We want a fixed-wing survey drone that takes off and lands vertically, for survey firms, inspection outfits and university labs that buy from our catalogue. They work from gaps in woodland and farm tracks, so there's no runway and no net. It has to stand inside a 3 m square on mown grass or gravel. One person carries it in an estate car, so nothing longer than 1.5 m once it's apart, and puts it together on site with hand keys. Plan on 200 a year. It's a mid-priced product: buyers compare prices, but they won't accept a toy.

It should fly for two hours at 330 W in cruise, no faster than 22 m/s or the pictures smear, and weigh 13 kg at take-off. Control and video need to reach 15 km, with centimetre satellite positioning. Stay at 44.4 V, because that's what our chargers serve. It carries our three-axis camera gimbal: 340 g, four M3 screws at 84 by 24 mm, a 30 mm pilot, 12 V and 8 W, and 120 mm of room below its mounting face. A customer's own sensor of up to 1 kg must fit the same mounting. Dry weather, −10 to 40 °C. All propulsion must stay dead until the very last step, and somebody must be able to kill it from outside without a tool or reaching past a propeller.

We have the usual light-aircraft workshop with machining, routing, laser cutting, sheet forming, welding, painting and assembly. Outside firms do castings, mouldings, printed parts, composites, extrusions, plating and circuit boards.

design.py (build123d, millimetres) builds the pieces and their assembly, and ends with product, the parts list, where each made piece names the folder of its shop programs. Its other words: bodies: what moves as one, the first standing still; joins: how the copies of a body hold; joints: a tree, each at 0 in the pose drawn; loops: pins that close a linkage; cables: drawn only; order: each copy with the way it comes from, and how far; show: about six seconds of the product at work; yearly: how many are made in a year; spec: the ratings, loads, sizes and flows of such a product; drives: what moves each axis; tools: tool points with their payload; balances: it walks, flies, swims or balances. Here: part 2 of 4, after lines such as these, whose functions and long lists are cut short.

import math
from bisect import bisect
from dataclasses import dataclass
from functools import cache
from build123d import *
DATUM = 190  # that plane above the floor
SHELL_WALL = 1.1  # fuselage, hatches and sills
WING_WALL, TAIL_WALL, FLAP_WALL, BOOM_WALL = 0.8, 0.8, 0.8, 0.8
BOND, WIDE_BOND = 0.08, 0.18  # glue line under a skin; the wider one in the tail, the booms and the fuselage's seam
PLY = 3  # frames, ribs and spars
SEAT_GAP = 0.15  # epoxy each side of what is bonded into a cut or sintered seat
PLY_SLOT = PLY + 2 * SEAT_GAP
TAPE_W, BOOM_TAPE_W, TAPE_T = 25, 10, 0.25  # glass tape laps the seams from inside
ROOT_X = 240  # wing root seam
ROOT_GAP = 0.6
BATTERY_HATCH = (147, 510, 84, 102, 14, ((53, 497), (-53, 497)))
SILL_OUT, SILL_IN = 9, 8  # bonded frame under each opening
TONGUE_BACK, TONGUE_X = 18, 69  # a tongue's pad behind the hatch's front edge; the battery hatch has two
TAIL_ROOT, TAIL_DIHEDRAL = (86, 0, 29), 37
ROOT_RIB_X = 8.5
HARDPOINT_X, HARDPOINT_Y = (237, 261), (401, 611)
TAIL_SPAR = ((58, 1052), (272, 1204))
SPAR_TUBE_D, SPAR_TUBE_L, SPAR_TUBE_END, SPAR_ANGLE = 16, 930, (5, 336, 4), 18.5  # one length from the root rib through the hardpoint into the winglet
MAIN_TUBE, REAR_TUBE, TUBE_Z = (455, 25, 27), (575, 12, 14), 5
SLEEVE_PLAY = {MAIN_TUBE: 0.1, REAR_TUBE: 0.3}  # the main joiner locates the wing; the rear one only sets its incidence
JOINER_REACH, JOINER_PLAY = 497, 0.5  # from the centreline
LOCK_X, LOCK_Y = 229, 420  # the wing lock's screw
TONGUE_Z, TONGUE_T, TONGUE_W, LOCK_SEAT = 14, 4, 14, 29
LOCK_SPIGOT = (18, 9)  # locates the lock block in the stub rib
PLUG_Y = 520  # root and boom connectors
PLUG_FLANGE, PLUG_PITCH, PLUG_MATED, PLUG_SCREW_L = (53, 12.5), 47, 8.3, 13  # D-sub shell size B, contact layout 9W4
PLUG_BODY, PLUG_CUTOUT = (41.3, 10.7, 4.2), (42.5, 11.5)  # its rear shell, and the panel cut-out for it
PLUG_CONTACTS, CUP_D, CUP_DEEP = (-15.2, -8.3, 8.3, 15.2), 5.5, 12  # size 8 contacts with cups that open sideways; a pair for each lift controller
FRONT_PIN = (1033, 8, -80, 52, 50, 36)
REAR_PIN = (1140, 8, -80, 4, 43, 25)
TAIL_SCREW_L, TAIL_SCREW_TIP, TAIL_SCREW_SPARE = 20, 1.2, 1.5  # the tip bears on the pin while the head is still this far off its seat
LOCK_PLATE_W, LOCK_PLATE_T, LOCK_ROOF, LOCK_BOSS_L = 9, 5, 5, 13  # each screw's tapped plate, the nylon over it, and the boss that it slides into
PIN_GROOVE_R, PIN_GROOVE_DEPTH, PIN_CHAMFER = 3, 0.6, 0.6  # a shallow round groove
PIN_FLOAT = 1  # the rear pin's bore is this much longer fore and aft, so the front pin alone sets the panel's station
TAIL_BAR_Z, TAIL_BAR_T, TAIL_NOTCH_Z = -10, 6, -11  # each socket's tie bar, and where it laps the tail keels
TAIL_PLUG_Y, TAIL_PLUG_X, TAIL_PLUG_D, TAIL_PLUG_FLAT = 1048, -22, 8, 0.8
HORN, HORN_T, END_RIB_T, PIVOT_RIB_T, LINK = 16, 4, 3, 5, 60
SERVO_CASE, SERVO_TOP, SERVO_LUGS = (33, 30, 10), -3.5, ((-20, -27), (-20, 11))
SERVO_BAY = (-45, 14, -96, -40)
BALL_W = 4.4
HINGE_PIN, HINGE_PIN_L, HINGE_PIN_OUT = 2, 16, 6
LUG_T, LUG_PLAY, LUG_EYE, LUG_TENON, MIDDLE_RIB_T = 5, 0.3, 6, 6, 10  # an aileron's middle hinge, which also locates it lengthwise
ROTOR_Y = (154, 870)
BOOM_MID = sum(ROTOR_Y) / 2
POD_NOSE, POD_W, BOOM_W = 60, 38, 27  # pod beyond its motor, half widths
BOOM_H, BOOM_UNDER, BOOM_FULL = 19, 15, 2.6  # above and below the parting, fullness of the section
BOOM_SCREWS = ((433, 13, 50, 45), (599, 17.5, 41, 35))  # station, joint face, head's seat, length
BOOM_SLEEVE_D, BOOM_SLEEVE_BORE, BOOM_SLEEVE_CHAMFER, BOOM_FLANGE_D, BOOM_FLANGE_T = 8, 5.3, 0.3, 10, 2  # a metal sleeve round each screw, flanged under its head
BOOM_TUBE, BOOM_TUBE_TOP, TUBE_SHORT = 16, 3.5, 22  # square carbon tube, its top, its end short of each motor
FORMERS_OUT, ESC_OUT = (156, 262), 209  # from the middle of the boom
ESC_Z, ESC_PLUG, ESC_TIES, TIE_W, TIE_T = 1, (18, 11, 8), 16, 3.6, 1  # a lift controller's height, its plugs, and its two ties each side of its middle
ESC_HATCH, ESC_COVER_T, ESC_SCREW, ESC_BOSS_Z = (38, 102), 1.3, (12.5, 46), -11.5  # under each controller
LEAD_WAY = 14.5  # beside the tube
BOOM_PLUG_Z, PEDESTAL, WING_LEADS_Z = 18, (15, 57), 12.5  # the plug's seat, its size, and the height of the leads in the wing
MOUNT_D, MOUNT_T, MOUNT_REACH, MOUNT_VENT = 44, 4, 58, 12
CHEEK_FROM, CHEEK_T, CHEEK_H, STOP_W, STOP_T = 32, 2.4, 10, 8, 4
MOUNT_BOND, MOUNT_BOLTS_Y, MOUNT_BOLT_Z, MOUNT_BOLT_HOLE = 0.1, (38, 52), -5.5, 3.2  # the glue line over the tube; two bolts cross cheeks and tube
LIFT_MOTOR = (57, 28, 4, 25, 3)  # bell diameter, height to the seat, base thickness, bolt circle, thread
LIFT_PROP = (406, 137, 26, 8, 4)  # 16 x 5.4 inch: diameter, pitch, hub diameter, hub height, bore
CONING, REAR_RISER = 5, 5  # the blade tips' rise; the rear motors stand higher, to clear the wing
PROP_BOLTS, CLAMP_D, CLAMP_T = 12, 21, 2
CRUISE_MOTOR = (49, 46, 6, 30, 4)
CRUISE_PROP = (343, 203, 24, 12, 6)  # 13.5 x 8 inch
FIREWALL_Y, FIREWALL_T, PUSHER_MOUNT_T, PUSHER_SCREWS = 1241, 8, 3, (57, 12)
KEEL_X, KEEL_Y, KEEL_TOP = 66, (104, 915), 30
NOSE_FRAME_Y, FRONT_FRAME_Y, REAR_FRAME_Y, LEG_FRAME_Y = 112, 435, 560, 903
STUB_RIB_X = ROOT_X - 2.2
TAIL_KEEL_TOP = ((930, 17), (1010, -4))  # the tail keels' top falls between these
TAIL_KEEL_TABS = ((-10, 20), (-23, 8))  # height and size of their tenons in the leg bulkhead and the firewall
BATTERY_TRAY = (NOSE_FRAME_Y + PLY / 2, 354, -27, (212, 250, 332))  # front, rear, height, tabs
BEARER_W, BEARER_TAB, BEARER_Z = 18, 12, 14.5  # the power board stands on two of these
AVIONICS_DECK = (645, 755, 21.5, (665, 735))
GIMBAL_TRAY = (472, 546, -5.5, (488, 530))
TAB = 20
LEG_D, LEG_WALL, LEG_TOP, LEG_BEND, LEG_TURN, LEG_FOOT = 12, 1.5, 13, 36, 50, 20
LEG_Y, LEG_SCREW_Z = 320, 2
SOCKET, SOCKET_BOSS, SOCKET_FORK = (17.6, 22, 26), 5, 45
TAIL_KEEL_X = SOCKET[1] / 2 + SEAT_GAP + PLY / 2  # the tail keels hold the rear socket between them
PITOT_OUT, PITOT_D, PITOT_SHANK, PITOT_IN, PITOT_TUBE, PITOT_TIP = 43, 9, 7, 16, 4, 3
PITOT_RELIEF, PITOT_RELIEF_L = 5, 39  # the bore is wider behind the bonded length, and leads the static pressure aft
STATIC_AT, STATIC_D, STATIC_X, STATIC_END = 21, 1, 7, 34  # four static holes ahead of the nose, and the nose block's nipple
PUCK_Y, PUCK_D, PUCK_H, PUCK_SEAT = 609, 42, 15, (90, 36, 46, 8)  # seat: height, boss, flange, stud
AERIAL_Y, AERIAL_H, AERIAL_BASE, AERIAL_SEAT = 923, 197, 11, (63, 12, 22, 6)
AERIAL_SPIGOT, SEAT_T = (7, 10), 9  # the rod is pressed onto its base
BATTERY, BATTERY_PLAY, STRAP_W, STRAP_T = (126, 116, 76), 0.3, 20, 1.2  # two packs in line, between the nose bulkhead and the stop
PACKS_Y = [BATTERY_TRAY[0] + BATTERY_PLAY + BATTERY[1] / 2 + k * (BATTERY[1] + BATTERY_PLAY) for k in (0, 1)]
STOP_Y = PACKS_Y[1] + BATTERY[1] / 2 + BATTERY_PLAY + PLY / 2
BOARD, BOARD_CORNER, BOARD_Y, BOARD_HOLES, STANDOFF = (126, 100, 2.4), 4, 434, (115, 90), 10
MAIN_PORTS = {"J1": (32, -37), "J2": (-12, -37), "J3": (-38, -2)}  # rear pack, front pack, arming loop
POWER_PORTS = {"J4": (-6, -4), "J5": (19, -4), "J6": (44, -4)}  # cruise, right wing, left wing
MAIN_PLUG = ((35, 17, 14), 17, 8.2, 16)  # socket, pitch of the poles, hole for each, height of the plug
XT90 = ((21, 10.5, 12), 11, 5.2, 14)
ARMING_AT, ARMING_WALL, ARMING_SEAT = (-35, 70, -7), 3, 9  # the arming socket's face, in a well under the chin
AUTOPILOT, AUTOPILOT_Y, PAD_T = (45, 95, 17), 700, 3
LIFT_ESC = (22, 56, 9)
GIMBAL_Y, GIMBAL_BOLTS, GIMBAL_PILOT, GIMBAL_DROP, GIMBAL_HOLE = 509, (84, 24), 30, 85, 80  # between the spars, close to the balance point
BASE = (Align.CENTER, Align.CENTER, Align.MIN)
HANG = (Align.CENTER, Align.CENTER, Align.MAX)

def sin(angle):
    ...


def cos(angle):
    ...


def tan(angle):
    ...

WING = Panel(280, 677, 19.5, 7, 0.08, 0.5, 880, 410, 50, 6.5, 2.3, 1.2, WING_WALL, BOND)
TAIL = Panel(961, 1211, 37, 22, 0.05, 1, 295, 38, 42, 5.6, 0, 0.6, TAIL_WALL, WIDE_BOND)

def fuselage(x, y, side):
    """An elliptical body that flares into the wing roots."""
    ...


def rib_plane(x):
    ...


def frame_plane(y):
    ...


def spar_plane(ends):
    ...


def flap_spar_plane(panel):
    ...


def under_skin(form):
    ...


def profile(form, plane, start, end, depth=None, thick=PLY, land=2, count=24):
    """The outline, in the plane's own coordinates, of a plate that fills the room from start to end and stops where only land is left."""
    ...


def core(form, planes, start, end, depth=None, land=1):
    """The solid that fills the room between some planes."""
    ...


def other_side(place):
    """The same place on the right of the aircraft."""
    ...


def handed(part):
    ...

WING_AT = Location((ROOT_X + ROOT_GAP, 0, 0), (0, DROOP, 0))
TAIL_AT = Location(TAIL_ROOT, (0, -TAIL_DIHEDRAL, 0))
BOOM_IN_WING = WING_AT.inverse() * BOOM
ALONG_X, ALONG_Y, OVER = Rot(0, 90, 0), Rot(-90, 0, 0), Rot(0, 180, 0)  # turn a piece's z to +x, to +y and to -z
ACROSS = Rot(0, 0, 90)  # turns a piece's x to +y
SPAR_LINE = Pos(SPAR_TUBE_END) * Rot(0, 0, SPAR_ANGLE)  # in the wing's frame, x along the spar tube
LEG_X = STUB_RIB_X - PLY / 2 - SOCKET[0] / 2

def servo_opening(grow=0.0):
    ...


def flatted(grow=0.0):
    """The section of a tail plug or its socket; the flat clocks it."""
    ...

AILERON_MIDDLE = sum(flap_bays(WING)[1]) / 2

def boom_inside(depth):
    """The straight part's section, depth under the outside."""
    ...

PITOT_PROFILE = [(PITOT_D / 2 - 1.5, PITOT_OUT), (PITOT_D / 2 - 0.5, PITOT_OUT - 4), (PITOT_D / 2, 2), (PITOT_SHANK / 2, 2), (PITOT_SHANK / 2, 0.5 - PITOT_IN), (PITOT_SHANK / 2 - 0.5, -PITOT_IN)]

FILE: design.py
def make_pitot_sleeve():
    with BuildPart() as sleeve:
        with BuildSketch(Plane.XZ):
            Polygon((0, PITOT_OUT), *PITOT_PROFILE, (0, -PITOT_IN), align=None)
        revolve(axis=Axis.Z)
        Hole(PITOT_TUBE / 2 + 0.05)
        with Locations((0, 0, -PITOT_IN)):
            Cylinder(PITOT_RELIEF / 2, PITOT_RELIEF_L, align=BASE, mode=Mode.SUBTRACT)
        with Locations(Pos(0, 0, STATIC_AT) * ALONG_X, Pos(0, 0, STATIC_AT) * ALONG_Y):
            Cylinder(STATIC_D / 2, 2 * PITOT_D, mode=Mode.SUBTRACT)
    return sleeve.part


def make_satellite_antenna():
    with BuildPart() as puck:
        Cylinder(PUCK_D / 2, PUCK_H, align=BASE)
        fillet(puck.edges().sort_by(Axis.Z)[-1], 5)
        Cylinder(PUCK_SEAT[3] / 2, SEAT_T + 7, align=HANG)  # hollow M8 stud
    return puck.part


def make_link_antenna():
    with BuildPart() as rod:
        with BuildSketch(Plane.XZ):
            Polygon((0, AERIAL_BASE), (5.5, AERIAL_BASE), (6, AERIAL_BASE + 2), (6, 70), (3, AERIAL_H - 3), (1.5, AERIAL_H), (0, AERIAL_H), align=None)
        revolve(axis=Axis.Z)
        Cylinder(AERIAL_SPIGOT[0] / 2 - 0.02, AERIAL_BASE + AERIAL_SPIGOT[1] + 1, align=BASE, mode=Mode.SUBTRACT)
    return rod.part


def make_antenna_base():
    with BuildPart() as base:
        with BuildSketch():
            RegularPolygon(5, 6, major_radius=False)
        extrude(amount=4)
        Cylinder(4.8, AERIAL_BASE, align=BASE)
        Cylinder(AERIAL_SPIGOT[0] / 2, AERIAL_BASE + AERIAL_SPIGOT[1], align=BASE)
        Cylinder(AERIAL_SEAT[3] / 2, SEAT_T + 6, align=HANG)  # hollow M6 stud
    return base.part


# ---------------------------------------------------------------- Plywood frame

def sheet_of(outline, thick=PLY):
    with BuildPart() as plate:
        extrude(outline, amount=thick / 2, both=True)
    return plate.part


def bulkhead(y, openings=(), keels=(KEEL_X, 0), land=TAPE_W / 2 + 1):
    """A frame across the fuselage that drops over two keels (x, height of the lap) and clears the seams' tape; openings are x, z, width and height."""
    with BuildSketch() as outline:
        add(Face(profile(fuselage, frame_plane(y), PLY / 2 - STUB_RIB_X, STUB_RIB_X - PLY / 2, land=land, count=36)))
        with Locations((keels[0], keels[1]), (-keels[0], keels[1])):
            Rectangle(PLY_SLOT, DATUM, align=(Align.CENTER, Align.MAX), mode=Mode.SUBTRACT)
        for x, z, wide, high in openings:
            with Locations(*{(x, z), (-x, z)}):
                RectangleRounded(wide, high, min(wide, high, 18) / 2 - 1, mode=Mode.SUBTRACT)
    return outline.sketch


def make_nose_bulkhead():
    """The packs' front stop; air, leads and hoses pass outside the keels."""
    return sheet_of(bulkhead(NOSE_FRAME_Y, [(0, 16, 76, 64), (80, 13, 22, 22)]))


def make_battery_stop():
    low = BATTERY_TRAY[2] + PLY / 2
    with BuildSketch() as outline:
        with Locations((0, low)):
            Rectangle(2 * KEEL_X - PLY, KEEL_TOP - low, align=(Align.CENTER, Align.MIN))
        Rectangle(2 * KEEL_X + PLY, TAB)
        with Locations((27, 2), (-27, 2)):
            RectangleRounded(42, 30, 8, mode=Mode.SUBTRACT)
    return sheet_of(outline.sketch)


def spar_frame(y, openings):
    with BuildSketch() as outline:
        add(bulkhead(y, openings, land=7))
        with Locations((STUB_RIB_X - 1, TUBE_Z), (1 - STUB_RIB_X, TUBE_Z)):
            Rectangle(PLY + 2, TAB / 2)
    return sheet_of(outline.sketch)


def make_front_spar_frame():
    return spar_frame(FRONT_FRAME_Y, [(0, KEEL_TOP + 50, 2 * (BATTERY_HATCH[3] + SILL_OUT + 2), 100), (0, KEEL_TOP + 10, 2 * KEEL_X - PLY, 40), (0, -14, 104, 40), (96, -3, 38, 42), (150, 10, 50, 44), (205, 7, 38, 24)])


def make_rear_spar_frame():
    return spar_frame(REAR_FRAME_Y, [(0, 50, 108, 48), (0, -12, 104, 42), (98, 15, 44, 66), (155, 8, 44, 26)])


def make_leg_bulkhead():
    with BuildSketch() as outline:
        add(bulkhead(LEG_FRAME_Y, [(0, 38, 84, 24), (40, -8, 28, 36)]))
        with Locations(*[(side * TAIL_KEEL_X, TAIL_KEEL_TABS[0][0]) for side in (1, -1)]):
            Rectangle(PLY_SLOT, TAIL_KEEL_TABS[0][1] + 2 * SEAT_GAP, mode=Mode.SUBTRACT)
        with Locations((0, LEG_SCREW_Z)):
            Circle(1.7, mode=Mode.SUBTRACT)
    return sheet_of(outline.sketch)


def tail_frame_y(pin):
    return pin[0] - pin[1] - PLY / 2


def make_front_tail_bulkhead():
    return sheet_of(bulkhead(tail_frame_y(FRONT_PIN), [(0, 22, 66, 38)], (TAIL_KEEL_X, TAIL_NOTCH_Z)))


def make_rear_tail_bulkhead():
    return sheet_of(bulkhead(tail_frame_y(REAR_PIN), [(0, 17, 50, 32)], (TAIL_KEEL_X, TAIL_NOTCH_Z)))


def make_tail_keel():
    """Braces the rear leg, and sets the stations of both tail sockets, their bulkheads and the firewall."""
    front, rear = LEG_FRAME_Y + PLY / 2, FIREWALL_Y - FIREWALL_T
    (_, high), (_, low) = TAIL_KEEL_TOP
    with BuildSketch() as outline:
        add(Face(profile(fuselage, rib_plane(TAIL_KEEL_X), front, rear)))
        Polygon((front - 1, high), *TAIL_KEEL_TOP, (rear + 1, low), (rear + 1, DATUM), (front - 1, DATUM), align=None, mode=Mode.SUBTRACT)
        for y, (z, size) in zip((front, rear), TAIL_KEEL_TABS):
            with Locations((y, z)):
                Rectangle(2 * PLY, size)
        for pin in (FRONT_PIN, REAR_PIN):
            with Locations((pin[0] - PLY / 2, TAIL_NOTCH_Z)):
                Rectangle(PLY_SLOT + 2 * pin[1], DATUM, align=(Align.CENTER, Align.MIN), mode=Mode.SUBTRACT)
        for y, z, long, size in ((972, -18, 60, 22), (1087, -22, 70, 20), (1188, -20, 56, 16)):
            with Locations((y, z)):
                SlotOverall(long, size, mode=Mode.SUBTRACT)
    return sheet_of(outline.sketch)


def make_leg_brace():
    """Runs from a keel into the fork of a front leg's socket."""
    with BuildSketch() as outline:
        add(Face(profile(fuselage, frame_plane(LEG_Y), KEEL_X + PLY / 2, LEG_X - SOCKET[0] / 2 - SOCKET_BOSS - 2 * SEAT_GAP)))
        with Locations((BATTERY_HATCH[3] + SILL_OUT, KEEL_TOP)):
            Rectangle(DATUM, DATUM, align=(Align.MAX, Align.MIN), mode=Mode.SUBTRACT)  # clears the sill and the looms
        with Locations((KEEL_X + 1, 0)):
            Rectangle(PLY + 2, TAB)
        with Locations((105, 0)):
            RectangleRounded(44, 26, 8, mode=Mode.SUBTRACT)
    return sheet_of(outline.sketch)


BEARERS_Y = [BOARD_Y + way * BOARD_HOLES[1] / 2 for way in (-1, 1)]


def make_keel():
    with BuildSketch() as outline:
        add(Face(profile(fuselage, rib_plane(KEEL_X), *KEEL_Y, count=36)))
        split(bisect_by=Plane.XZ.offset(-KEEL_TOP), keep=Keep.TOP)
        with Locations(*[(y, 0) for y in (NOSE_FRAME_Y, FRONT_FRAME_Y, REAR_FRAME_Y, LEG_FRAME_Y)]):
            Rectangle(PLY_SLOT, DATUM, align=(Align.CENTER, Align.MIN), mode=Mode.SUBTRACT)
        with Locations(*[(y, z) for _, _, z, tabs in (BATTERY_TRAY, AVIONICS_DECK, GIMBAL_TRAY) for y in tabs]):
            Rectangle(TAB + 2 * SEAT_GAP, PLY_SLOT, mode=Mode.SUBTRACT)
        with Locations(*[(y, BEARER_Z) for y in BEARERS_Y]):
            Rectangle(BEARER_TAB + 2 * SEAT_GAP, PLY_SLOT, mode=Mode.SUBTRACT)
        with Locations((LEG_Y, 0), (STOP_Y, 0)):
            Rectangle(PLY_SLOT, TAB + 2 * SEAT_GAP, mode=Mode.SUBTRACT)
        for y, _, sleeve in (MAIN_TUBE, REAR_TUBE):
            with Locations((y, TUBE_Z)):
                Circle(sleeve / 2 + SEAT_GAP, mode=Mode.SUBTRACT)
        for y, z, long, high in ((392, -13, 56, 30), (614, -8, 44, 38), (684, -10, 66, 36), (790, -6, 80, 40), (864, -6, 44, 40)):
            with Locations((y, z)):
                RectangleRounded(long, high, 10, mode=Mode.SUBTRACT)
    return sheet_of(outline.sketch)


def deck(sizes, openings=(), holes=(), tab=TAB):
    """A plate between the keels; openings are x, y, width and length, holes x, y and diameter."""
    front, rear, _, tabs = sizes
    with BuildSketch() as outline:
        with Locations((0, (front + rear) / 2)):
            Rectangle(2 * KEEL_X - PLY, rear - front)
        with Locations(*[(0, y) for y in tabs]):
            Rectangle(2 * KEEL_X + PLY, tab)
        for x, y, wide, long in openings:
            with Locations(*{(x, y), (-x, y)}):
                RectangleRounded(wide, long, min(wide, long, 18) / 2 - 1, mode=Mode.SUBTRACT)
        for x, y, d in holes:
            with Locations((x, y)):
                Circle(d / 2, mode=Mode.SUBTRACT)
    return sheet_of(outline.sketch)


BOARD_SCREWS = [(i * BOARD_HOLES[0] / 2, j * BOARD_HOLES[1] / 2) for i in (1, -1) for j in (1, -1)]
GIMBAL_SCREWS = [(i * GIMBAL_BOLTS[0] / 2, j * GIMBAL_BOLTS[1] / 2) for i in (1, -1) for j in (1, -1)]  # beside the gimbal, where a driver reaches them from below


def make_battery_tray():
    return deck(BATTERY_TRAY, [(KEEL_X, BATTERY_TRAY[0], 60, 60), *((BATTERY[0] / 2 + 4.5, y, 10, STRAP_W + 8) for y in PACKS_Y), *((28, y, 40, 46) for y in (210, 324)), (28, 258, 40, 30)])


def make_board_bearer():
    return deck((-BEARER_W / 2, BEARER_W / 2, BEARER_Z, (0,)), holes=[(side * BOARD_HOLES[0] / 2, 0, 3.4) for side in (1, -1)], tab=BEARER_TAB)


def make_avionics_deck():
    return deck(AVIONICS_DECK, [(40, AUTOPILOT_Y, 32, 84)])


def make_gimbal_tray():
    return deck(GIMBAL_TRAY, holes=[(0, GIMBAL_Y, GIMBAL_PILOT + 0.3), *((x, GIMBAL_Y + y, 3.4) for x, y in GIMBAL_SCREWS)])


def root_holes(frame, x):
    """Holes for both sleeves in a rib at x of that frame; also the height of their axes there."""
    z = (frame.inverse() * Pos((frame * Pos(x)).position.X, 0, TUBE_Z)).position.Z
    with BuildSketch() as holes:
        for y, _, sleeve in (MAIN_TUBE, REAR_TUBE):
            with Locations((y, z)):
                Circle(sleeve / 2 + SEAT_GAP)
    return holes.sketch, z


def plug_cutout():
    """The D-sub's panel cut-out, of the kind that is notched for its screws."""
    with BuildSketch() as cutout:
        RectangleRounded(*PLUG_CUTOUT, 1)
        SlotCenterToCenter(PLUG_PITCH, 3.2)
    return cutout.sketch


def root_rib(form, frame, x, lock):
    holes, z = root_holes(frame, x)
    with BuildSketch() as outline:
        add(Face(profile(form, rib_plane(x), WING.front - 20, WING.rear)))
        add(holes, mode=Mode.SUBTRACT)
        with Locations((LOCK_Y, z + TONGUE_Z - TUBE_Z)):
            Rectangle(*(size + 2 * SEAT_GAP for size in lock), mode=Mode.SUBTRACT)
        with Locations((PLUG_Y, z)):
            add(plug_cutout(), mode=Mode.SUBTRACT)
    return outline.sketch


def make_stub_rib():
    with BuildSketch() as outline:
        add(root_rib(fuselage, Pos(), STUB_RIB_X, LOCK_SPIGOT))
        with Locations((FRONT_FRAME_Y, TUBE_Z), (REAR_FRAME_Y, TUBE_Z)):
            Rectangle(PLY_SLOT, TAB / 2 + 2 * SEAT_GAP, mode=Mode.SUBTRACT)
        with Locations((LEG_Y, LEG_SCREW_Z)):
            Circle(1.7, mode=Mode.SUBTRACT)
    return sheet_of(outline.sketch)


def make_wing_root_rib():
    seat, (x, y, z) = SPAR_TUBE_D + 2 * SEAT_GAP, SPAR_TUBE_END
    with BuildSketch() as outline:
        add(root_rib(WING, WING_AT, ROOT_RIB_X, (TONGUE_W, TONGUE_T)))
        with Locations((y + (ROOT_RIB_X - x) * tan(SPAR_ANGLE), z)):
            SlotOverall(seat / cos(SPAR_ANGLE) + PLY * tan(SPAR_ANGLE), seat, mode=Mode.SUBTRACT)
    return sheet_of(outline.sketch)


def spar(form, plane, start, end, mortises=()):
    with BuildSketch() as outline:
        add(Face(profile(form, plane, start, end, count=8)))
        for s in mortises:
            with Locations((s, form.hinge_z)):
                Rectangle(LUG_T + 2 * SEAT_GAP, LUG_TENON + 2 * SEAT_GAP, mode=Mode.SUBTRACT)
    return sheet_of(outline.sketch)


def make_tail_spar():
    return spar(TAIL, spar_plane(TAIL_SPAR), 0, math.dist(*TAIL_SPAR))


def make_aileron_spar():
    return spar(WING, flap_spar_plane(WING), -WING.play, WING.flap_length - 1, [AILERON_MIDDLE])


def make_ruddervator_spar():
    return spar(TAIL, flap_spar_plane(TAIL), -TAIL.play, TAIL.flap_length - 1)


# ---------------------------------------------------------------- Nylon fittings

def make_hatch_tongue():
    """Bonded under a hatch's front edge; its finger hooks under the sill."""
    pad, finger, tip = -SHELL_WALL - 0.15, -2 * SHELL_WALL - 0.8, SILL_IN - TONGUE_BACK - 4.5
    with BuildPart() as tongue:
        with BuildSketch(Plane.YZ):
            Polygon((7, pad), (-7, pad), (-7, finger), (tip + 2, finger), (tip, finger - 1), (tip, finger - 2.2), (7, finger - 2.2), align=None)
        extrude(amount=4, both=True)
    return tongue.part


def make_hatch_nut():
    with BuildPart() as nut:
        Cylinder(5.5, 7, align=HANG)
        chamfer(nut.edges().sort_by(Axis.Z)[0], 1)
        CounterBoreHole(1.7, 2, 5)
    return nut.part


def antenna_seat(y, sizes):
    """Bonded under the shell, with a level boss through it."""
    top, boss, flange, stud = sizes
    with BuildPart() as seat:
        with Locations((0, y, top - SEAT_T)):
            Cylinder(flange / 2, SEAT_T, align=BASE)
        add(core(fuselage, [frame_plane(y + k * flange * 0.6) for k in (-1, 0, 1)], -flange * 0.6, flange * 0.6), mode=Mode.INTERSECT)
        with Locations((0, y, top)):
            Cylinder(boss / 2, SEAT_T - 1, align=HANG)
            Hole(stud / 2 + 0.2)
    return seat.part


def make_puck_seat():
    return antenna_seat(PUCK_Y, PUCK_SEAT)


def make_aerial_seat():
    return antenna_seat(AERIAL_Y, AERIAL_SEAT)


def make_nose_block():
    """Holds the probe; a chamber behind the sleeve passes the static pressure on to the nipple."""
    chamber = PITOT_IN + 3
    with BuildPart() as block:
        add(core(fuselage, [frame_plane(y) for y in (8, 10, 12.5, 15, PITOT_IN + 2)], -60, 60, land=3))
        with BuildSketch(Plane.XZ.offset(-PITOT_IN)):
            with Locations((STATIC_X / 2, 0)):
                SlotCenterToCenter(STATIC_X, 10)
        extrude(amount=-8)
        with Locations(Pos(STATIC_X, STATIC_END) * ALONG_Y):
            Cylinder(PITOT_TUBE / 2, STATIC_END - chamber, align=HANG)
            Cylinder(0.9, STATIC_END - chamber, align=HANG, mode=Mode.SUBTRACT)
        with BuildSketch(Plane.XZ.offset(-PITOT_IN)):
            with Locations((STATIC_X / 2, 0)):
                SlotCenterToCenter(STATIC_X, PITOT_RELIEF + 0.5)
        extrude(amount=PITOT_IN - chamber, mode=Mode.SUBTRACT)
        with Locations(Pos(0, PITOT_IN) * ALONG_Y):
            Cylinder(PITOT_SHANK / 2 + SEAT_GAP, PITOT_IN, align=HANG, mode=Mode.SUBTRACT)
            Cylinder(PITOT_TUBE / 2 + SEAT_GAP, PITOT_IN, align=BASE, mode=Mode.SUBTRACT)
    return block.part


def make_arming_well():
    """Stands on the belly round the arming link, and carries its socket."""
    (x, y, z), (long, wide, _) = ARMING_AT, MAIN_PLUG[0]
    with BuildPart() as well:
        with Locations((x, y, z + ARMING_SEAT)):
            Box(wide + 2 + 2 * ARMING_WALL, long + 2 + 2 * ARMING_WALL, 50, align=HANG)
        fillet(well.edges().filter_by(Axis.Z), ARMING_WALL)
        add(core(fuselage, [frame_plane(y + k * 13) for k in range(-2, 3)], x - wide, x + wide), mode=Mode.INTERSECT)
        with Locations((x, y, z)):
            Box(wide + 2 * SEAT_GAP, long + 2 * SEAT_GAP, 50, mode=Mode.SUBTRACT)
            Box(wide + 2, long + 2, 50, align=HANG, mode=Mode.SUBTRACT)
    return well.part


PUSHER_SPOTS = [(i * PUSHER_SCREWS[0] / 2, j * PUSHER_SCREWS[1] / 2) for i in (1, -1) for j in (1, -1)]


def make_firewall():
    with BuildPart() as wall:
        add(core(fuselage, [frame_plane(y) for y in (FIREWALL_Y - FIREWALL_T, FIREWALL_Y)], -60, 60, land=4))
        with BuildSketch(Plane.XZ.offset(-FIREWALL_Y)):
            Circle(CRUISE_MOTOR[3] / 2 + 5)
            with Locations((0, 22)):
                RectangleRounded(15, 14, 3)  # for the motor's leads
        extrude(amount=FIREWALL_T, mode=Mode.SUBTRACT)
        with Locations(*[(side * TAIL_KEEL_X, FIREWALL_Y - FIREWALL_T, TAIL_KEEL_TABS[1][0]) for side in (1, -1)]):
            Box(PLY_SLOT, 2 * PLY_SLOT, TAIL_KEEL_TABS[1][1] + 2 * SEAT_GAP, mode=Mode.SUBTRACT)
        with Locations(*[Pos(x, FIREWALL_Y, z) * ALONG_Y for x, z in PUSHER_SPOTS]):
            CounterBoreHole(1.7, 2, 5)
    return wall.part


def leg_socket(forked):
    deep, wide, high = SOCKET
    with BuildPart() as socket:
        with Locations((0, 0, LEG_TOP + 4)):
            Box(deep, wide, high, align=HANG)
        fillet(socket.edges().filter_by(Axis.Z).group_by(Axis.X)[0], 6)
        with Locations(Pos(-deep / 2 + 1, 0, LEG_SCREW_Z) * ALONG_X):
            Cylinder(4.5, SOCKET_BOSS + 1, align=HANG)
        if forked:
            with Locations((1 - deep / 2, 0, LEG_TOP + 4)):
                Box(SOCKET_FORK + 1 - deep / 2, PLY_SLOT + 2 * PLY, high, align=(Align.MAX, Align.CENTER, Align.MAX))
            with Locations(Pos(-deep / 2 - SOCKET_BOSS, 0, LEG_SCREW_Z) * ALONG_X):
                Box(2 * high, PLY_SLOT, SOCKET_FORK, align=HANG, mode=Mode.SUBTRACT)
                Cylinder(2.4, SOCKET_FORK, align=HANG, mode=Mode.SUBTRACT)  # the insert goes in this way
        with Locations(Pos(0, 0, LEG_TOP + 4 - high) * OVER):
            CounterSinkHole(LEG_D / 2 + 0.1, LEG_D / 2 + 0.7, high - 4, 90)
        with Locations(Pos(-deep / 2 - SOCKET_BOSS, 0, LEG_SCREW_Z) * Rot(0, -90, 0)):
            CounterBoreHole(1.7, 2, 5)
    return socket.part


def make_front_leg_socket():
    return leg_socket(forked=True)


def make_rear_leg_socket():
    return leg_socket(forked=False)


def make_lock_block():
    deep = 2 * (STUB_RIB_X - PLY / 2 - LOCK_X)
    with BuildPart() as block:
        with Locations((0, 0, LOCK_SEAT)):
            Box(deep, TONGUE_W + 8, LOCK_SEAT - TUBE_Z, align=HANG)
        with Locations((deep / 2, 0, TONGUE_Z)):
            Box(2 * PLY, *LOCK_SPIGOT)
        with Locations((0, 0, LOCK_SEAT)):
            Hole(2.2)
        with Locations((0, 0, TONGUE_Z + TONGUE_T / 2)):
            Box(2 * deep, TONGUE_W + 0.5, TONGUE_T + 0.4, align=HANG, mode=Mode.SUBTRACT)
    return block.part


def pin_height(pin):
    """Of the pin's axis, under its lock screw."""
    return TAIL_ROOT[2] - (TAIL_ROOT[0] - pin[4]) * tan(TAIL_DIHEDRAL)


def lock_seat(pin):
    """The lock screw's place when the edge of its tip bears on the floor of the pin's groove."""
    tip = pin_height(pin) + (pin[1] / 2 - PIN_GROOVE_DEPTH) / cos(TAIL_DIHEDRAL) + TAIL_SCREW_TIP * tan(TAIL_DIHEDRAL)
    return Pos(pin[4], pin[0], round(tip, 1) + TAIL_SCREW_L)


def socket_mouth(pin):
    return TAIL_PLUG_X - 3 if pin is FRONT_PIN else -43


def socket_bores(pin):
    """Mouth, diameter and depth of the bore on each side."""
    mouth = TAIL_AT * Pos(socket_mouth(pin), pin[0]) * ALONG_X * OVER
    return [(place, pin[1] + 0.2, socket_mouth(pin) - pin[2]) for place in (mouth, other_side(mouth))]


def tail_socket(pin, plug=False):
    """Takes one pin of each tail panel, and the two screws that lock them; each screw draws its tapped plate up against the roof of a slot."""
    y, d, inner, _, screw_x, top = pin
    floor = lock_seat(pin).position.Z - TAIL_SCREW_SPARE
    outer = socket_mouth(pin)
    with BuildPart() as socket:
        with Locations(TAIL_AT * Pos(inner - 3, y - d)):
            Box(outer - inner + 3, 2 * d, d + 5, align=(Align.MIN, Align.MIN, Align.CENTER))
        with Locations((0, y - d, TAIL_BAR_Z)):
            Box(30, 2 * d, TAIL_BAR_T, align=(Align.MIN, Align.MIN, Align.CENTER))
        with Locations((TAIL_KEEL_X, y, TAIL_NOTCH_Z)):
            Box(PLY_SLOT, 2 * d, TAIL_BAR_T, align=HANG, mode=Mode.SUBTRACT)
        with Locations((screw_x, y, top)):
            Cylinder(4.5, top + 2, align=HANG)
        with Locations((screw_x, y, floor)):
            Box(LOCK_BOSS_L, 2 * d, floor - pin_height(pin), align=HANG)
        with Locations((screw_x + LOCK_PLATE_W / 2 + SEAT_GAP, y, floor - LOCK_ROOF)):
            Box(LOCK_BOSS_L, LOCK_PLATE_W + 2 * SEAT_GAP, LOCK_PLATE_T + 2 * SEAT_GAP, align=(Align.MAX, Align.CENTER, Align.MAX), mode=Mode.SUBTRACT)  # open inboard
        if plug:
            with Locations(TAIL_AT * Pos(outer, y + d - 1)):
                Box(13, TAIL_PLUG_Y - y - d + 8, d + 5, align=(Align.MAX, Align.MIN, Align.CENTER))
            extrude(TAIL_AT * Pos(outer, TAIL_PLUG_Y) * ALONG_X * flatted(SEAT_GAP), amount=15, both=True, mode=Mode.SUBTRACT)
        else:
            with BuildSketch(Plane(TAIL_AT * Pos(outer, y) * ALONG_X)):
                SlotCenterToCenter(PIN_FLOAT, d + 0.2, rotation=90)
            extrude(amount=inner - outer, mode=Mode.SUBTRACT)
        with Locations(TAIL_AT * Pos(outer, y) * ALONG_X):
            CounterSinkHole(d / 2 + 0.1, d / 2 + 0.7 + (0 if plug else PIN_FLOAT / 2), outer - inner, 90)
        with Locations((screw_x, y, floor)):
            Cylinder(3.1, top, align=BASE, mode=Mode.SUBTRACT)
            Hole(1.6, floor - pin_height(pin))
        mirror(about=Plane.YZ)
    return socket.part


@cache
def plug_seat():
    """The room behind a boom plug's flange: a notched pocket for its rear shell, a shorter one for its cups, and pilots for two tapping screws."""
    with BuildPart() as seat:
        with BuildSketch():
            add(plug_cutout())
        extrude(amount=PLUG_BODY[2] + 0.3)
        Box(2 * PLUG_CONTACTS[-1] + CUP_D + 1, PLUG_CUTOUT[1], CUP_DEEP + 0.5, align=BASE)
        with GridLocations(PLUG_PITCH, 0, 2, 1):
            Cylinder(1.15, PLUG_SCREW_L, align=BASE)
    return seat.part


def make_front_tail_socket():
    return tail_socket(FRONT_PIN, plug=True)


def make_rear_tail_socket():
    return tail_socket(REAR_PIN)


@cache
def make_left_hardpoint():
    """The rib that joins the boom's two screws, its plug and the spar tube to both wing sleeves."""
    (x0, x1), (y0, y1) = HARDPOINT_X, HARDPOINT_Y
    shelf = BOOM_PLUG_Z + PLUG_MATED
    with BuildPart() as point:
        add(core(WING, [rib_plane(x) for x in HARDPOINT_X], y0, y1))
        with BuildSketch():
            with Locations(((x0 + x1) / 2, PLUG_Y - 41), ((x0 + x1) / 2, PLUG_Y + 39)):
                RectangleRounded(x1 - x0 - 6, 10, 3)
        extrude(amount=40, both=True, mode=Mode.SUBTRACT)
        with Locations(SPAR_LINE * ALONG_X):
            Cylinder(SPAR_TUBE_D / 2 + SEAT_GAP, SPAR_TUBE_L, align=BASE, mode=Mode.SUBTRACT)
        with Locations(BOOM_IN_WING * Pos(0, PLUG_Y, shelf)):
            Box(PEDESTAL[0] + 2, PEDESTAL[1] + 2, 30, align=HANG, mode=Mode.SUBTRACT)
            add(ACROSS * plug_seat(), mode=Mode.SUBTRACT)
        with Locations(Pos(x0, PLUG_Y, WING_LEADS_Z)):
            Box(x1 - x0, PLUG_CUTOUT[0] - 4, 8, mode=Mode.SUBTRACT)  # the leads come in here
        with Locations(Pos(x1, PLUG_Y, WING_LEADS_Z)):
            Box(x1 - x0, 12, 8, mode=Mode.SUBTRACT)  # and the aileron's goes on
        for y, face, seat, _ in BOOM_SCREWS:
            with Locations(BOOM_IN_WING * Pos(0, y, seat)):
                CounterBoreHole(BOOM_SLEEVE_D / 2 + SEAT_GAP, BOOM_FLANGE_D / 2 + SEAT_GAP, BOOM_FLANGE_T + SEAT_GAP)
            with Locations(BOOM_IN_WING * Pos(0, y, face)):
                Cylinder(5.8, 10, align=HANG, mode=Mode.SUBTRACT)
        for y, _, sleeve in (MAIN_TUBE, REAR_TUBE):
            with Locations(WING_AT.inverse() * Pos(JOINER_REACH + JOINER_PLAY, y, TUBE_Z) * ALONG_X):
                Cylinder(sleeve / 2 + SEAT_GAP, 90, align=HANG, mode=Mode.SUBTRACT)
    return point.part


def make_right_hardpoint():
    return handed(make_left_hardpoint())


def make_boom_saddle():
    """Bonded over the boom's tube: two posts take the screws, a pedestal carries the plug, and a floor keeps its cups off the carbon."""
    (front, *_), (rear, *_), floor = *BOOM_SCREWS, BOOM_TUBE_TOP + 2
    with BuildPart() as saddle:
        with Locations((0, (front + rear) / 2, floor)):
            Box(BOOM_TUBE + 4, rear - front + 22, 12, align=HANG)
        with Locations((0, PLUG_Y, BOOM_PLUG_Z)):
            Box(*PEDESTAL, BOOM_PLUG_Z, align=HANG)
            add(ACROSS * OVER * plug_seat(), mode=Mode.SUBTRACT)
        with Locations(*[(side * (PLUG_CUTOUT[1] / 2 + 5), PLUG_Y, BOOM_TUBE_TOP - 2) for side in (1, -1)]):
            Box(10, PLUG_CUTOUT[0] + 4, 10.5, align=BASE, mode=Mode.SUBTRACT)  # the leads pass here
        for y, face, _, _ in BOOM_SCREWS:
            with Locations((0, y, face)):
                Cylinder(5.5, face, align=HANG)
                CounterBoreHole(2.7, 3, 8, face)
        with Locations((0, BOOM_MID, BOOM_TUBE_TOP)):
            Box(BOOM_TUBE + 2 * SEAT_GAP, 400, 30, align=HANG, mode=Mode.SUBTRACT)
    return saddle.part


def make_boom_former():
    """Stands on the tube at one end of a controller's bay, with a boss for the cover's screw; the bay lies toward +y."""
    x, y = -ESC_SCREW[0], (FORMERS_OUT[1] - FORMERS_OUT[0]) / 2 - ESC_SCREW[1]
    with BuildPart() as former:
        with BuildSketch(Plane.XZ):
            add(boom_inside(BOOM_WALL + WIDE_BOND))
            Rectangle(2 * BOOM_W - 5, 3 * BOOM_H, mode=Mode.INTERSECT)  # clears the seams' tape
            with Locations((0, BOOM_TUBE_TOP)):
                Rectangle(BOOM_TUBE + 2 * SEAT_GAP, 40, align=(Align.CENTER, Align.MAX), mode=Mode.SUBTRACT)
            with Locations((LEAD_WAY, 0.5), (-LEAD_WAY, 0.5)):
                RectangleRounded(7, 14, 3, mode=Mode.SUBTRACT)  # for the leads
        extrude(amount=PLY / 2, both=True)
        with BuildSketch(Plane.XY.offset(ESC_BOSS_Z)):
            with Locations((x, y)):
                Rectangle(6.5, y, align=(Align.CENTER, Align.MAX))
                Circle(3.25)
                Circle(0.85, mode=Mode.SUBTRACT)
        extrude(amount=5)
    return former.part


ESC_SCREWS = [(way * ESC_SCREW[0], way * ESC_SCREW[1], ESC_BOSS_Z - 1.5) for way in (1, -1)]


def make_controller_cover():
    """Lies flush in the boom's underside; its slots cool the controller, and two of them clear the ties."""
    long = ESC_HATCH[1]
    with BuildPart() as hollow:
        extrude(Plane.XZ * boom_inside(ESC_COVER_T), amount=long, both=True)
        with Locations(*[(x, y, ESC_BOSS_Z) for x, y, _ in ESC_SCREWS]):
            Cylinder(3.6, BOOM_UNDER, align=HANG, mode=Mode.SUBTRACT)
    with BuildPart() as cover:
        with BuildSketch():
            RectangleRounded(ESC_HATCH[0] - 0.6, long - 0.6, 2.7)
            with GridLocations(0, ESC_TIES, 1, 5):
                SlotOverall(ESC_HATCH[0] - 8, TIE_W + 1.4, mode=Mode.SUBTRACT)
        extrude(amount=-2 * BOOM_UNDER)
        extrude(Plane.XZ * boom_inside(0), amount=long, both=True, mode=Mode.INTERSECT)
        add(hollow.part, mode=Mode.SUBTRACT)
        with Locations(*ESC_SCREWS):
            Cylinder(2.4, BOOM_UNDER, align=HANG, mode=Mode.SUBTRACT)
            Hole(1.2)
    return cover.part


def bay_room(panel, depth):
    """The panel's body round a servo, seen from the hinge line."""
    front, rear = panel.edges(panel.flap_start)
    return panel.hinge.inverse() * core(panel, [rib_plane(panel.flap_start + x) for x in (-40, 10, 60)], front - 40, rear + 30, depth, 0.8)

@cache
def servo_frame(panel):
    """A box for the servo, and the rib that carries the control surface's inner pivot."""
    x0, x1, y0, y1 = SERVO_BAY
    with BuildPart() as frame:
        with BuildSketch():
            with Locations(((x0 + x1) / 2, (y0 + y1) / 2)):
                RectangleRounded(x1 - x0, y1 - y0, 5)
            with Locations((-panel.play, y1 - 1)):
                Rectangle(PIVOT_RIB_T, panel.flap_chord - y1 - 10, align=(Align.MAX, Align.MIN))
        extrude(amount=30, both=True)
        add(bay_room(panel, under_skin(panel)), mode=Mode.INTERSECT)
        extrude(Pos(0, 0, SERVO_CASE[2] / 2 + 0.1) * servo_opening(), amount=-40, mode=Mode.SUBTRACT)
        extrude(Pos(0, 0, SERVO_CASE[2] / 2 + 2.3) * servo_opening(), amount=20, mode=Mode.SUBTRACT)
        with Locations(*[(x, y - LINK, 1) for x, y in SERVO_LUGS]):
            Cylinder(3.4, SERVO_CASE[2] / 2 - 0.5, align=BASE)
            Cylinder(0.85, 20, align=BASE, mode=Mode.SUBTRACT)
        with Locations(Pos(x0, -LINK - 8) * ALONG_X):
            Cylinder(3, 10, mode=Mode.SUBTRACT)  # the lead passes here
        with Locations(ALONG_X):
            Cylinder(HINGE_PIN / 2 + 0.1, 14, mode=Mode.SUBTRACT)
    return frame.part


def make_left_aileron_frame():
    return servo_frame(WING)


def make_right_aileron_frame():
    return handed(servo_frame(WING))


def make_left_ruddervator_frame():
    return servo_frame(TAIL)


def make_right_ruddervator_frame():
    return handed(servo_frame(TAIL))


COVER_SEAT = -3.2


@cache
def servo_cover(panel):
    """Lies flush in the lower skin; its two screws also clamp the servo's lugs."""
    with BuildPart() as hollow:
        add(bay_room(panel, 1.3))
        with Locations(*[(x, y - LINK, -1) for x, y in SERVO_LUGS]):
            Cylinder(3.6, 30, align=HANG, mode=Mode.SUBTRACT)
    with BuildPart() as cover:
        extrude(Pos(0, 0, -1) * servo_opening(-0.3), amount=-25)
        add(bay_room(panel, 0), mode=Mode.INTERSECT)
        add(hollow.part, mode=Mode.SUBTRACT)
        with Locations(*[(x, y - LINK, COVER_SEAT) for x, y in SERVO_LUGS]):
            Cylinder(2.4, 20, align=HANG, mode=Mode.SUBTRACT)
            Hole(1.2)
        with BuildSketch():
            with Locations((HORN_T + 0.3, -LINK)):
                RectangleRounded(9, 22, 2)  # the servo's arm swings here
        extrude(amount=-25, mode=Mode.SUBTRACT)
    return cover.part


def make_left_aileron_cover():
    return servo_cover(WING)


def make_right_aileron_cover():
    return handed(servo_cover(WING))


def make_left_ruddervator_cover():
    return servo_cover(TAIL)


def make_right_ruddervator_cover():
    return handed(servo_cover(TAIL))


# ---------------------------------------------------------------- Metal fittings

def bolt_cross(circle):
    return [(circle / 2 * cos(a), circle / 2 * sin(a)) for a in (45, 135, 225, 315)]


def mount_outline():
    with BuildSketch() as outline:
        Circle(MOUNT_D / 2)
        Rectangle(BOOM_TUBE + 0.2 + 2 * CHEEK_T, MOUNT_REACH, align=(Align.CENTER, Align.MIN))
        fillet(outline.vertices().filter_by_position(Axis.Y, 1, MOUNT_D / 2), 6)
    return outline.sketch


def make_lift_motor_mount():
    """A platform with two cheeks that are bonded and bolted to the boom's tube, and a stop for its end"""
    with BuildPart() as mount:
        extrude(mount_outline(), amount=MOUNT_T)
        with BuildSketch():
            with Locations((0, (CHEEK_FROM + MOUNT_REACH) / 2)):
                with GridLocations(BOOM_TUBE + 0.2 + CHEEK_T, 0, 2, 1):
                    Rectangle(CHEEK_T, MOUNT_REACH - CHEEK_FROM)
            with Locations((0, TUBE_SHORT - STOP_T / 2)):
                Rectangle(STOP_W, STOP_T)
        extrude(amount=-CHEEK_H)
        Hole(MOUNT_VENT / 2)
        with Locations(*bolt_cross(LIFT_MOTOR[3])):
            Hole(1.7)
        with Locations(*[Pos(0, y, MOUNT_BOLT_Z) * ALONG_X for y in MOUNT_BOLTS_Y]):
            Cylinder(MOUNT_BOLT_HOLE / 2, MOUNT_D, mode=Mode.SUBTRACT)
    return mount.part


def make_motor_riser():
    with BuildSketch() as outline:
        Circle(MOUNT_D / 2)
        Circle(MOUNT_VENT / 2, mode=Mode.SUBTRACT)
        with Locations(*bolt_cross(LIFT_MOTOR[3])):
            Circle(2, mode=Mode.SUBTRACT)
    return sheet_of(outline.sketch, REAR_RISER)


def make_pusher_mount():
    with BuildSketch() as outline:
        Circle(22)
        RectangleRounded(PUSHER_SCREWS[0] + 8, PUSHER_SCREWS[1] + 9, 4)
        Circle(6, mode=Mode.SUBTRACT)
        with Locations(*bolt_cross(CRUISE_MOTOR[3])):
            Circle(2.25, mode=Mode.SUBTRACT)
        with Locations(*PUSHER_SPOTS):
            Circle(1.7, mode=Mode.SUBTRACT)
    return sheet_of(outline.sketch, PUSHER_MOUNT_T)


def make_propeller_clamp():
    with BuildSketch() as outline:
        Circle(CLAMP_D / 2)
        with GridLocations(0, PROP_BOLTS, 1, 2):
            Circle(1.6, mode=Mode.SUBTRACT)
    return sheet_of(outline.sketch, CLAMP_T)


def lock_tongue_outline():
    shoulder = ROOT_X + ROOT_GAP + ROOT_RIB_X + PLY / 2 + 0.25 - LOCK_X
    half = [(-6.5, TONGUE_W / 2 - 1.5), (-5, TONGUE_W / 2), (shoulder, TONGUE_W / 2), (shoulder, TONGUE_W / 2 + 5), (shoulder + 5, TONGUE_W / 2 + 5)]
    with BuildSketch() as outline:
        Polygon(*((x, -y) for x, y in half), *half[::-1], align=None)
    return outline.sketch


def make_lock_tongue():
    """Stands out of the wing's root rib; the lock screw runs into its M4 thread"""
    with BuildPart() as tongue:
        extrude(lock_tongue_outline(), amount=TONGUE_T / 2, both=True)
        Hole(2)
    return tongue.part


def make_tail_lock_plate():
    """Lies in a tail socket's slot; the lock screw runs through its M3 thread"""
    with BuildPart() as plate:
        with BuildSketch():
            RectangleRounded(LOCK_PLATE_W, LOCK_PLATE_W, 1)
        extrude(amount=-LOCK_PLATE_T)
        Hole(1.5)
    return plate.part


def boom_sleeve(screw):
    """Carries a boom screw's preload through the hardpoint, from its head down to its insert"""
    _, face, seat, _ = screw
    with BuildPart() as sleeve:
        Cylinder(BOOM_SLEEVE_D / 2, seat - face, align=HANG)
        chamfer(sleeve.edges().sort_by(Axis.Z)[0], BOOM_SLEEVE_CHAMFER)
        Cylinder(BOOM_FLANGE_D / 2, BOOM_FLANGE_T, align=HANG)
        Hole(BOOM_SLEEVE_BORE / 2)
    return sleeve.part


def make_front_boom_sleeve():
    return boom_sleeve(BOOM_SCREWS[0])


def make_rear_boom_sleeve():
    return boom_sleeve(BOOM_SCREWS[1])


def pin_groove(pin):
    """The middle of the groove for the edge of the lock screw's tip, from the pin's inner end."""
    return round((pin[4] + TAIL_SCREW_TIP - TAIL_ROOT[0]) / cos(TAIL_DIHEDRAL) + (pin[1] / 2 - PIN_GROOVE_DEPTH) * tan(TAIL_DIHEDRAL) - pin[2], 1)


def tail_pin(pin):
    with BuildPart() as rod:
        Cylinder(pin[1] / 2, pin[3] - pin[2], align=BASE)
        chamfer(rod.edges().filter_by(GeomType.CIRCLE), PIN_CHAMFER)
        with Locations((0, 0, pin_groove(pin))):
            Torus(pin[1] / 2 - PIN_GROOVE_DEPTH + PIN_GROOVE_R, PIN_GROOVE_R, mode=Mode.SUBTRACT)
    return rod.part


def make_front_tail_pin():
    return tail_pin(FRONT_PIN)


def make_rear_tail_pin():
    return tail_pin(REAR_PIN)


def make_power_board():
    with BuildPart() as board:
        with BuildSketch():
            RectangleRounded(*BOARD[:2], BOARD_CORNER)
            with Locations(*BOARD_SCREWS):
                Circle(1.6, mode=Mode.SUBTRACT)
            for ports, (_, pitch, hole, _) in ((MAIN_PORTS, MAIN_PLUG), (POWER_PORTS, XT90)):
                with Locations(*ports.values()):
                    with GridLocations(pitch, 0, 2, 1):
                        Circle(hole / 2, mode=Mode.SUBTRACT)
        extrude(amount=BOARD[2])
    return board.part


# ---------------------------------------------------------------- Bought units

def make_sleeve(sizes, length):
    with BuildPart() as tube:
        Cylinder(sizes[2] / 2, length, align=BASE)
        Hole((sizes[1] + SLEEVE_PLAY[sizes]) / 2)
    return tube.part


def make_joiner(sizes):
    with BuildPart() as tube:
        Cylinder(sizes[1] / 2, 2 * JOINER_REACH, align=BASE)
        chamfer(tube.edges().filter_by(GeomType.CIRCLE), 0.6)
        Hole(sizes[1] / 2 - 1.5)
    return tube.part


def make_spar_tube():
    with BuildPart() as tube:
        Cylinder(SPAR_TUBE_D / 2, SPAR_TUBE_L, align=BASE)
        Hole(SPAR_TUBE_D / 2 - 1)
    return tube.part


BOOM_TUBE_L = ROTOR_Y[1] - ROTOR_Y[0] - 2 * TUBE_SHORT


def make_boom_tube():
    with BuildPart() as tube:
        with BuildSketch():
            RectangleRounded(BOOM_TUBE, BOOM_TUBE, 1)
            Rectangle(BOOM_TUBE - 2, BOOM_TUBE - 2, mode=Mode.SUBTRACT)
        extrude(amount=BOOM_TUBE_L / 2, both=True)
        with Locations(*[Pos(0, -BOOM_TUBE / 2 - MOUNT_BOND - MOUNT_BOLT_Z, way * (BOOM_MID - ROTOR_Y[0] - y)) * ALONG_X for way in (1, -1) for y in MOUNT_BOLTS_Y]):
            Cylinder(MOUNT_BOLT_HOLE / 2, 2 * BOOM_TUBE, mode=Mode.SUBTRACT)  # drilled through the bonded mounts
    return tube.part


MOTOR_BEARING, MOTOR_TUBE = (13, 6, 5), 17  # size 686


def bearing_heights(motor):
    return 1, motor[1] - 5 - MOTOR_BEARING[2]


def make_motor_base(motor):
    d, high, base, circle, thread = motor
    with BuildPart() as foot:
        Cylinder(d / 2 - 3, base, align=BASE)
        with Locations((0, d / 2 - 6, 0)):
            Box(12, 6 if motor is LIFT_MOTOR else 10, base, align=(Align.CENTER, Align.MIN, Align.MIN))  # the three leads leave here
        Cylinder(MOTOR_TUBE / 2, high - 5, align=BASE)
        Hole(MOTOR_BEARING[0] / 2 - 1)
        for z, long in ((0, MOTOR_BEARING[2] + 1), (bearing_heights(motor)[1], MOTOR_BEARING[2])):
            with Locations((0, 0, z)):
                Cylinder(MOTOR_BEARING[0] / 2, long, align=BASE, mode=Mode.SUBTRACT)
        with Locations(*bolt_cross(circle)):
            Cylinder(thread / 2, base, align=BASE, mode=Mode.SUBTRACT)
    return foot.part


def make_motor_bearing():
    outside, bore, wide = MOTOR_BEARING
    with BuildPart() as bearing:
        Cylinder(outside / 2, wide, align=BASE)
        Hole(bore / 2 + 0.02)
        with BuildSketch(Plane.XY, Plane.XY.offset(wide)):
            Circle(outside / 2 - 1)
            Circle(bore / 2 + 1.1, mode=Mode.SUBTRACT)
        extrude(amount=0.3, both=True, mode=Mode.SUBTRACT)  # shields
    return bearing.part


def make_motor_stator(motor):
    d, high, base, *_ = motor
    with BuildPart() as stator:
        with BuildSketch(Plane.XY.offset(base + 2)):
            Circle(d / 2 - 3.5)
            Circle(MOTOR_TUBE / 2, mode=Mode.SUBTRACT)
            with PolarLocations(d / 2 - 7, 12):
                Rectangle(d / 2 - 12, 1.6, mode=Mode.SUBTRACT)  # between the twelve coils
        extrude(amount=high - base - 8)
    return stator.part


def make_motor_can(motor):
    d, high, base, *_ = motor
    with BuildPart() as can:
        with BuildSketch(Plane.XY.offset(base + 1)):
            Circle(d / 2)
            Circle(d / 2 - 3.2, mode=Mode.SUBTRACT)
            with PolarLocations(d / 2 - 3, 14):
                Rectangle(3.4, 2, mode=Mode.SUBTRACT)  # between the fourteen magnets
        extrude(amount=high - base - 6)
    return can.part


def make_motor_cap(motor):
    d, high, *_ = motor
    with BuildPart() as cap:
        with BuildSketch(Plane.XZ):
            Polygon((0, 0.2), (4, 0.2), (4, 0.9), (3, 0.9), (3, high - 4.9), (4, high - 4.9), (4, high - 4.5), (d / 2 - 2, high - 4.5), (d / 2 - 2, high - 5), (d / 2, high - 5), (d / 2, high - 3.5), (d / 2 - 2, high - 2), (11, high - 1.2), (11, high), (0, high), align=None)
        revolve(axis=Axis.Z)
        with Locations((0, 0, high)):
            with PolarLocations(d / 4 + 4, 6, 30):
                Cylinder(d / 16, 12, mode=Mode.SUBTRACT)  # cooling holes
            if motor is LIFT_MOTOR:
                Cylinder(LIFT_PROP[4] / 2, 5, align=BASE)  # propeller seat: 4 mm pilot, two M3 at 12 mm
                with GridLocations(0, PROP_BOLTS, 1, 2):
                    Hole(1.5, 4.6)
            else:
                Cylinder(CRUISE_PROP[4] / 2, CRUISE_PROP[3] + 11, align=BASE)  # M6 propeller stud
    return cap.part


def make_motor_sensor():
    """Reads a magnet in the end of the cruise motor's shaft"""
    with BuildPart() as sensor:
        Cylinder(5.5, 8, align=HANG)
        Cylinder(MOTOR_BEARING[0] / 2, 0.9, align=BASE)
        Cylinder(4.3, 0.9, align=BASE, mode=Mode.SUBTRACT)
    return sensor.part


def make_servo_case():
    """Lies flat about its output axis, x"""
    long, wide, thick = SERVO_CASE
    with BuildPart() as case:
        with Locations((SERVO_TOP, -8)):
            Box(long, wide, thick, align=(Align.MAX, Align.CENTER, Align.CENTER))
        fillet(case.edges().filter_by(Axis.X), 1)
        with Locations((SERVO_LUGS[0][0], -8)):
            Box(8, wide + 15, 2)
        with Locations(*SERVO_LUGS):
            Hole(1.2)
        with Locations(Pos(SERVO_TOP) * ALONG_X):
            Cylinder(4.5, 1.5, align=BASE)
            Cylinder(2.55, 10, mode=Mode.SUBTRACT)
    return case.part


def make_servo_arm():
    with BuildPart() as arm:
        with BuildSketch(Plane.YZ.offset(HORN_T)):
            with Locations((0, -HORN / 2)):
                SlotCenterToCenter(HORN, 6, rotation=90)
            Circle(4.2)
            with Locations((0, -HORN)):
                Circle(1, mode=Mode.SUBTRACT)
        extrude(amount=-3.5)
        with Locations(Pos(HORN_T - 1) * ALONG_X):
            Cylinder(2.5, HORN_T - SERVO_TOP + 3.5, align=HANG)  # 25-tooth output shaft
    return arm.part


def make_pushrod():
    """From the eye on the servo's arm, along y, to the eye on the horn"""
    with BuildPart() as rod:
        with Locations(Pos(0, LINK / 2) * ALONG_Y):
            Cylinder(1, LINK)
        for y, way in ((0, 1), (LINK, -1)):
            with Locations(Pos(0, y + way * 8) * ALONG_Y):
                Cylinder(1.5, 12)
            with Locations(Pos(0, y) * ALONG_X):
                Cylinder(3.6, 3.2)
                Sphere(2.45, mode=Mode.SUBTRACT)
    return rod.part


def make_link_ball():
    with BuildPart() as ball:
        Sphere(2.4)
        Cylinder(1.5, BALL_W)
        Box(6, 6, BALL_W, mode=Mode.INTERSECT)
        Hole(1.05)
    return ball.part


def d_sub(male):
    """Flange on z = 0, solder cups below it: four power and five signal contacts"""
    power, signal = [(x, 0) for x in PLUG_CONTACTS], [(-2.7, 1.4), (0, 1.4), (2.7, 1.4), (-1.4, -1.4), (1.4, -1.4)]
    with BuildPart() as plug:
        with BuildSketch():
            RectangleRounded(*PLUG_FLANGE, 1)
            with GridLocations(PLUG_PITCH, 0, 2, 1):
                Circle(1.6, mode=Mode.SUBTRACT)
        extrude(amount=1)
        with BuildSketch():
            RectangleRounded(*PLUG_BODY[:2], 2.5)
        extrude(amount=-PLUG_BODY[2])
        with Locations(*power):
            Cylinder(CUP_D / 2, CUP_DEEP, align=HANG)
        Box(7, 4, CUP_DEEP - 1, align=HANG)  # the signal cups in their sleeving
        with BuildSketch(Plane.XY.offset(1)) as shell:
            Trapezoid(41.2 if male else 38.8, 9.8 if male else 7.9, 80)  # the D keys it
            fillet(shell.vertices(), 2.5 if male else 1.5)
            if male:
                offset(amount=-0.6, mode=Mode.SUBTRACT)
        extrude(amount=6)
        for spots, d in ((power, 3.6), (signal, 1)):
            with Locations(*[(x, y, 1) for x, y in spots]):
                Cylinder(d / 2 + (0 if male else 0.3), 5.5 if male else 6, align=BASE, mode=Mode.ADD if male else Mode.SUBTRACT)
    return plug.part


def make_joint_plug():
    return d_sub(True)


def make_joint_socket():
    return d_sub(False)


def make_servo_plug():
    with BuildPart() as plug:
        extrude(flatted(), amount=-TAIL_PLUG_X)
        Cylinder(2.7, 7, align=HANG)
        chamfer(plug.edges().sort_by(Axis.Z)[0], 0.8)
        with Locations((2.7, 0, 0)):
            Box(1.4, 1.8, 7, align=HANG, mode=Mode.SUBTRACT)  # keyway
    return plug.part


def make_servo_socket():
    with BuildPart() as socket:
        extrude(flatted(), amount=-16)
        with Locations((0, 0, socket_mouth(FRONT_PIN) - TAIL_PLUG_X)):
            Cylinder(TAIL_PLUG_D / 2 + 1, 1, align=BASE)  # it stops on this flange
        CounterSinkHole(2.8, 3.1, 7.5, 60)
        with Locations((2.7, 0, -2.5)):
            Box(1, 1.2, 5, align=HANG)
    return socket.part


def socket_body(kind):
    (long, wide, high), *_ = kind
    with BuildPart() as body:
        Box(long, wide, high, align=BASE)
        chamfer(body.edges().filter_by(Axis.Z).group_by(Axis.X)[0], 2.5)  # the cut corners key it
        with Locations((0.5, 0, high)):
            Box(long - 4, wide - 3, high - 3, align=HANG, mode=Mode.SUBTRACT)
    return body.part


def board_socket(kind):
    _, pitch, hole, _ = kind
    with BuildPart() as socket:
        add(socket_body(kind))
        with GridLocations(pitch, 0, 2, 1):
            Cylinder(hole / 2 - 0.1, BOARD[2] + 2, align=HANG)  # solder posts
    return socket.part


def cable_plug(kind):
    (long, wide, deep), _, _, high = kind
    with BuildPart() as plug:
        Box(long, wide, high, align=BASE)
        chamfer(plug.edges().filter_by(Axis.Z).group_by(Axis.X)[0], 2.5)
        with Locations((0.5, 0, 0)):
            Box(long - 4, wide - 3 + 0.04, deep - 3.5, align=HANG)  # a push fit in the socket
    return plug.part


def make_power_socket():
    return board_socket(XT90)


def make_power_plug():
    return cable_plug(XT90)


def make_main_socket():
    return board_socket(MAIN_PLUG)


def make_main_plug():
    return cable_plug(MAIN_PLUG)


def make_arming_socket():
    long, wide, high = MAIN_PLUG[0]
    with BuildPart() as socket:
        add(socket_body(MAIN_PLUG))
        with Locations((0, 0, high - ARMING_SEAT)):
            Box(long + 6, wide + 6, 2, align=HANG)  # flange
        with Locations((0.5, 0, high)):
            Box(long - 4, wide - 3, high - 3, align=HANG, mode=Mode.SUBTRACT)
        with GridLocations(MAIN_PLUG[1], 0, 2, 1):
            Box(9, 12, 9, align=HANG)  # solder cups, which open sideways
    return socket.part


def make_arming_plug():
    with BuildPart() as plug:
        add(make_main_plug())
        with Locations(Pos(0, 0, MAIN_PLUG[3] + 6) * ALONG_Y):
            Torus(10.5, 3.2)  # the link, which is also its handle
    return plug.part


def make_battery():
    with BuildPart() as pack:
        Box(*BATTERY, align=BASE)
        fillet(pack.edges().filter_by(Axis.Z), 10)
        fillet(pack.faces().filter_by(Plane.XY).edges(), 3)
    return pack.part


def make_battery_strap():
    wide, high = BATTERY[0], BATTERY[2] + PLY
    with BuildPart() as strap:
        with BuildSketch(Plane.XZ):
            with Locations((0, high / 2 - PLY)):
                RectangleRounded(wide + 2 * STRAP_T, high + 2 * STRAP_T, STRAP_T + 0.4)
                RectangleRounded(wide, high, 0.4, mode=Mode.SUBTRACT)
        extrude(amount=STRAP_W / 2, both=True)
    return strap.part


def make_case(sizes, fins=0):
    """An electronic unit that stands on its adhesive pad"""
    wide, long, high = sizes
    with BuildPart() as case:
        Box(wide, long, high, align=BASE)
        fillet(case.edges().filter_by(Axis.Z), 2)
        if fins:
            with Locations((0, 0, high)):
                with GridLocations(wide / (fins + 1), 0, fins, 1):
                    Box(1.6, long - 12, 2.5, align=HANG, mode=Mode.SUBTRACT)
    return case.part


def make_lift_controller():
    (_, long, high), (wide, _, thick) = LIFT_ESC, ESC_PLUG
    with BuildPart() as unit:
        add(make_case(LIFT_ESC))
        with Locations((0, 0, high)):
            with GridLocations(4.4, 0, 4, 1):
                Box(1.6, long - 16, 2.5, align=HANG, mode=Mode.SUBTRACT)  # between its fins
        with Locations((0, 0, high / 2)):
            with GridLocations(0, long, 1, 2):
                Box(wide - 2, 12, thick - 3, mode=Mode.SUBTRACT)  # sockets for the supply and the phases
    return unit.part


def make_controller_plug():
    wide, long, thick = ESC_PLUG
    with BuildPart() as plug:
        Box(wide, long, thick, align=(Align.CENTER, Align.MIN, Align.CENTER))
        chamfer(plug.edges().filter_by(Axis.Y).group_by(Axis.X)[0], 1.5)  # the cut corners key it
        Box(wide - 2, 5.5, thick - 3 + 0.04, align=(Align.CENTER, Align.MAX, Align.CENTER))  # a push fit in the socket
    return plug.part


def make_cable_tie():
    """Drawn tight round the boom's tube and a lift controller"""
    near, far, low, top = BOOM_TUBE / 2, BOOM_TUBE / 2 + LIFT_ESC[2], ESC_Z - LIFT_ESC[0] / 2, ESC_Z + LIFT_ESC[0] / 2
    with BuildSketch() as bundle:
        Polygon((near, BOOM_TUBE_TOP), (-near, top), (-far, top), (-far, low), (-near, BOOM_TUBE_TOP - BOOM_TUBE), (near, BOOM_TUBE_TOP - BOOM_TUBE), align=None)
    with BuildPart() as tie:
        with BuildSketch(Plane.XZ):
            add(offset(bundle.sketch, TIE_T, mode=Mode.PRIVATE))
            add(bundle.sketch, mode=Mode.SUBTRACT)
        extrude(amount=TIE_W / 2, both=True)
        with Locations((near, 0, BOOM_TUBE_TOP - BOOM_TUBE / 2)):
            Box(4.5, TIE_W + 2.6, 6, align=(Align.MIN, Align.CENTER, Align.CENTER))  # ratchet head
    return tie.part


def make_autopilot():
    wide, long, high = AUTOPILOT
    with BuildPart() as pilot:
        add(make_case(AUTOPILOT))
        with Locations((0, 0, high)):
            Box(38, 38, 15, align=BASE)  # inertial sensors and barometer
            chamfer(pilot.edges().group_by(Axis.Z)[-1], 2)
            with GridLocations(14, long - 24, 3, 2):
                Box(10, 4, 4, align=HANG, mode=Mode.SUBTRACT)  # keyed signal sockets
    return pilot.part


def make_damping_pad():
    with BuildPart() as pad:
        Box(AUTOPILOT[0] - 4, AUTOPILOT[1] - 10, PAD_T, align=BASE)
    return pad.part
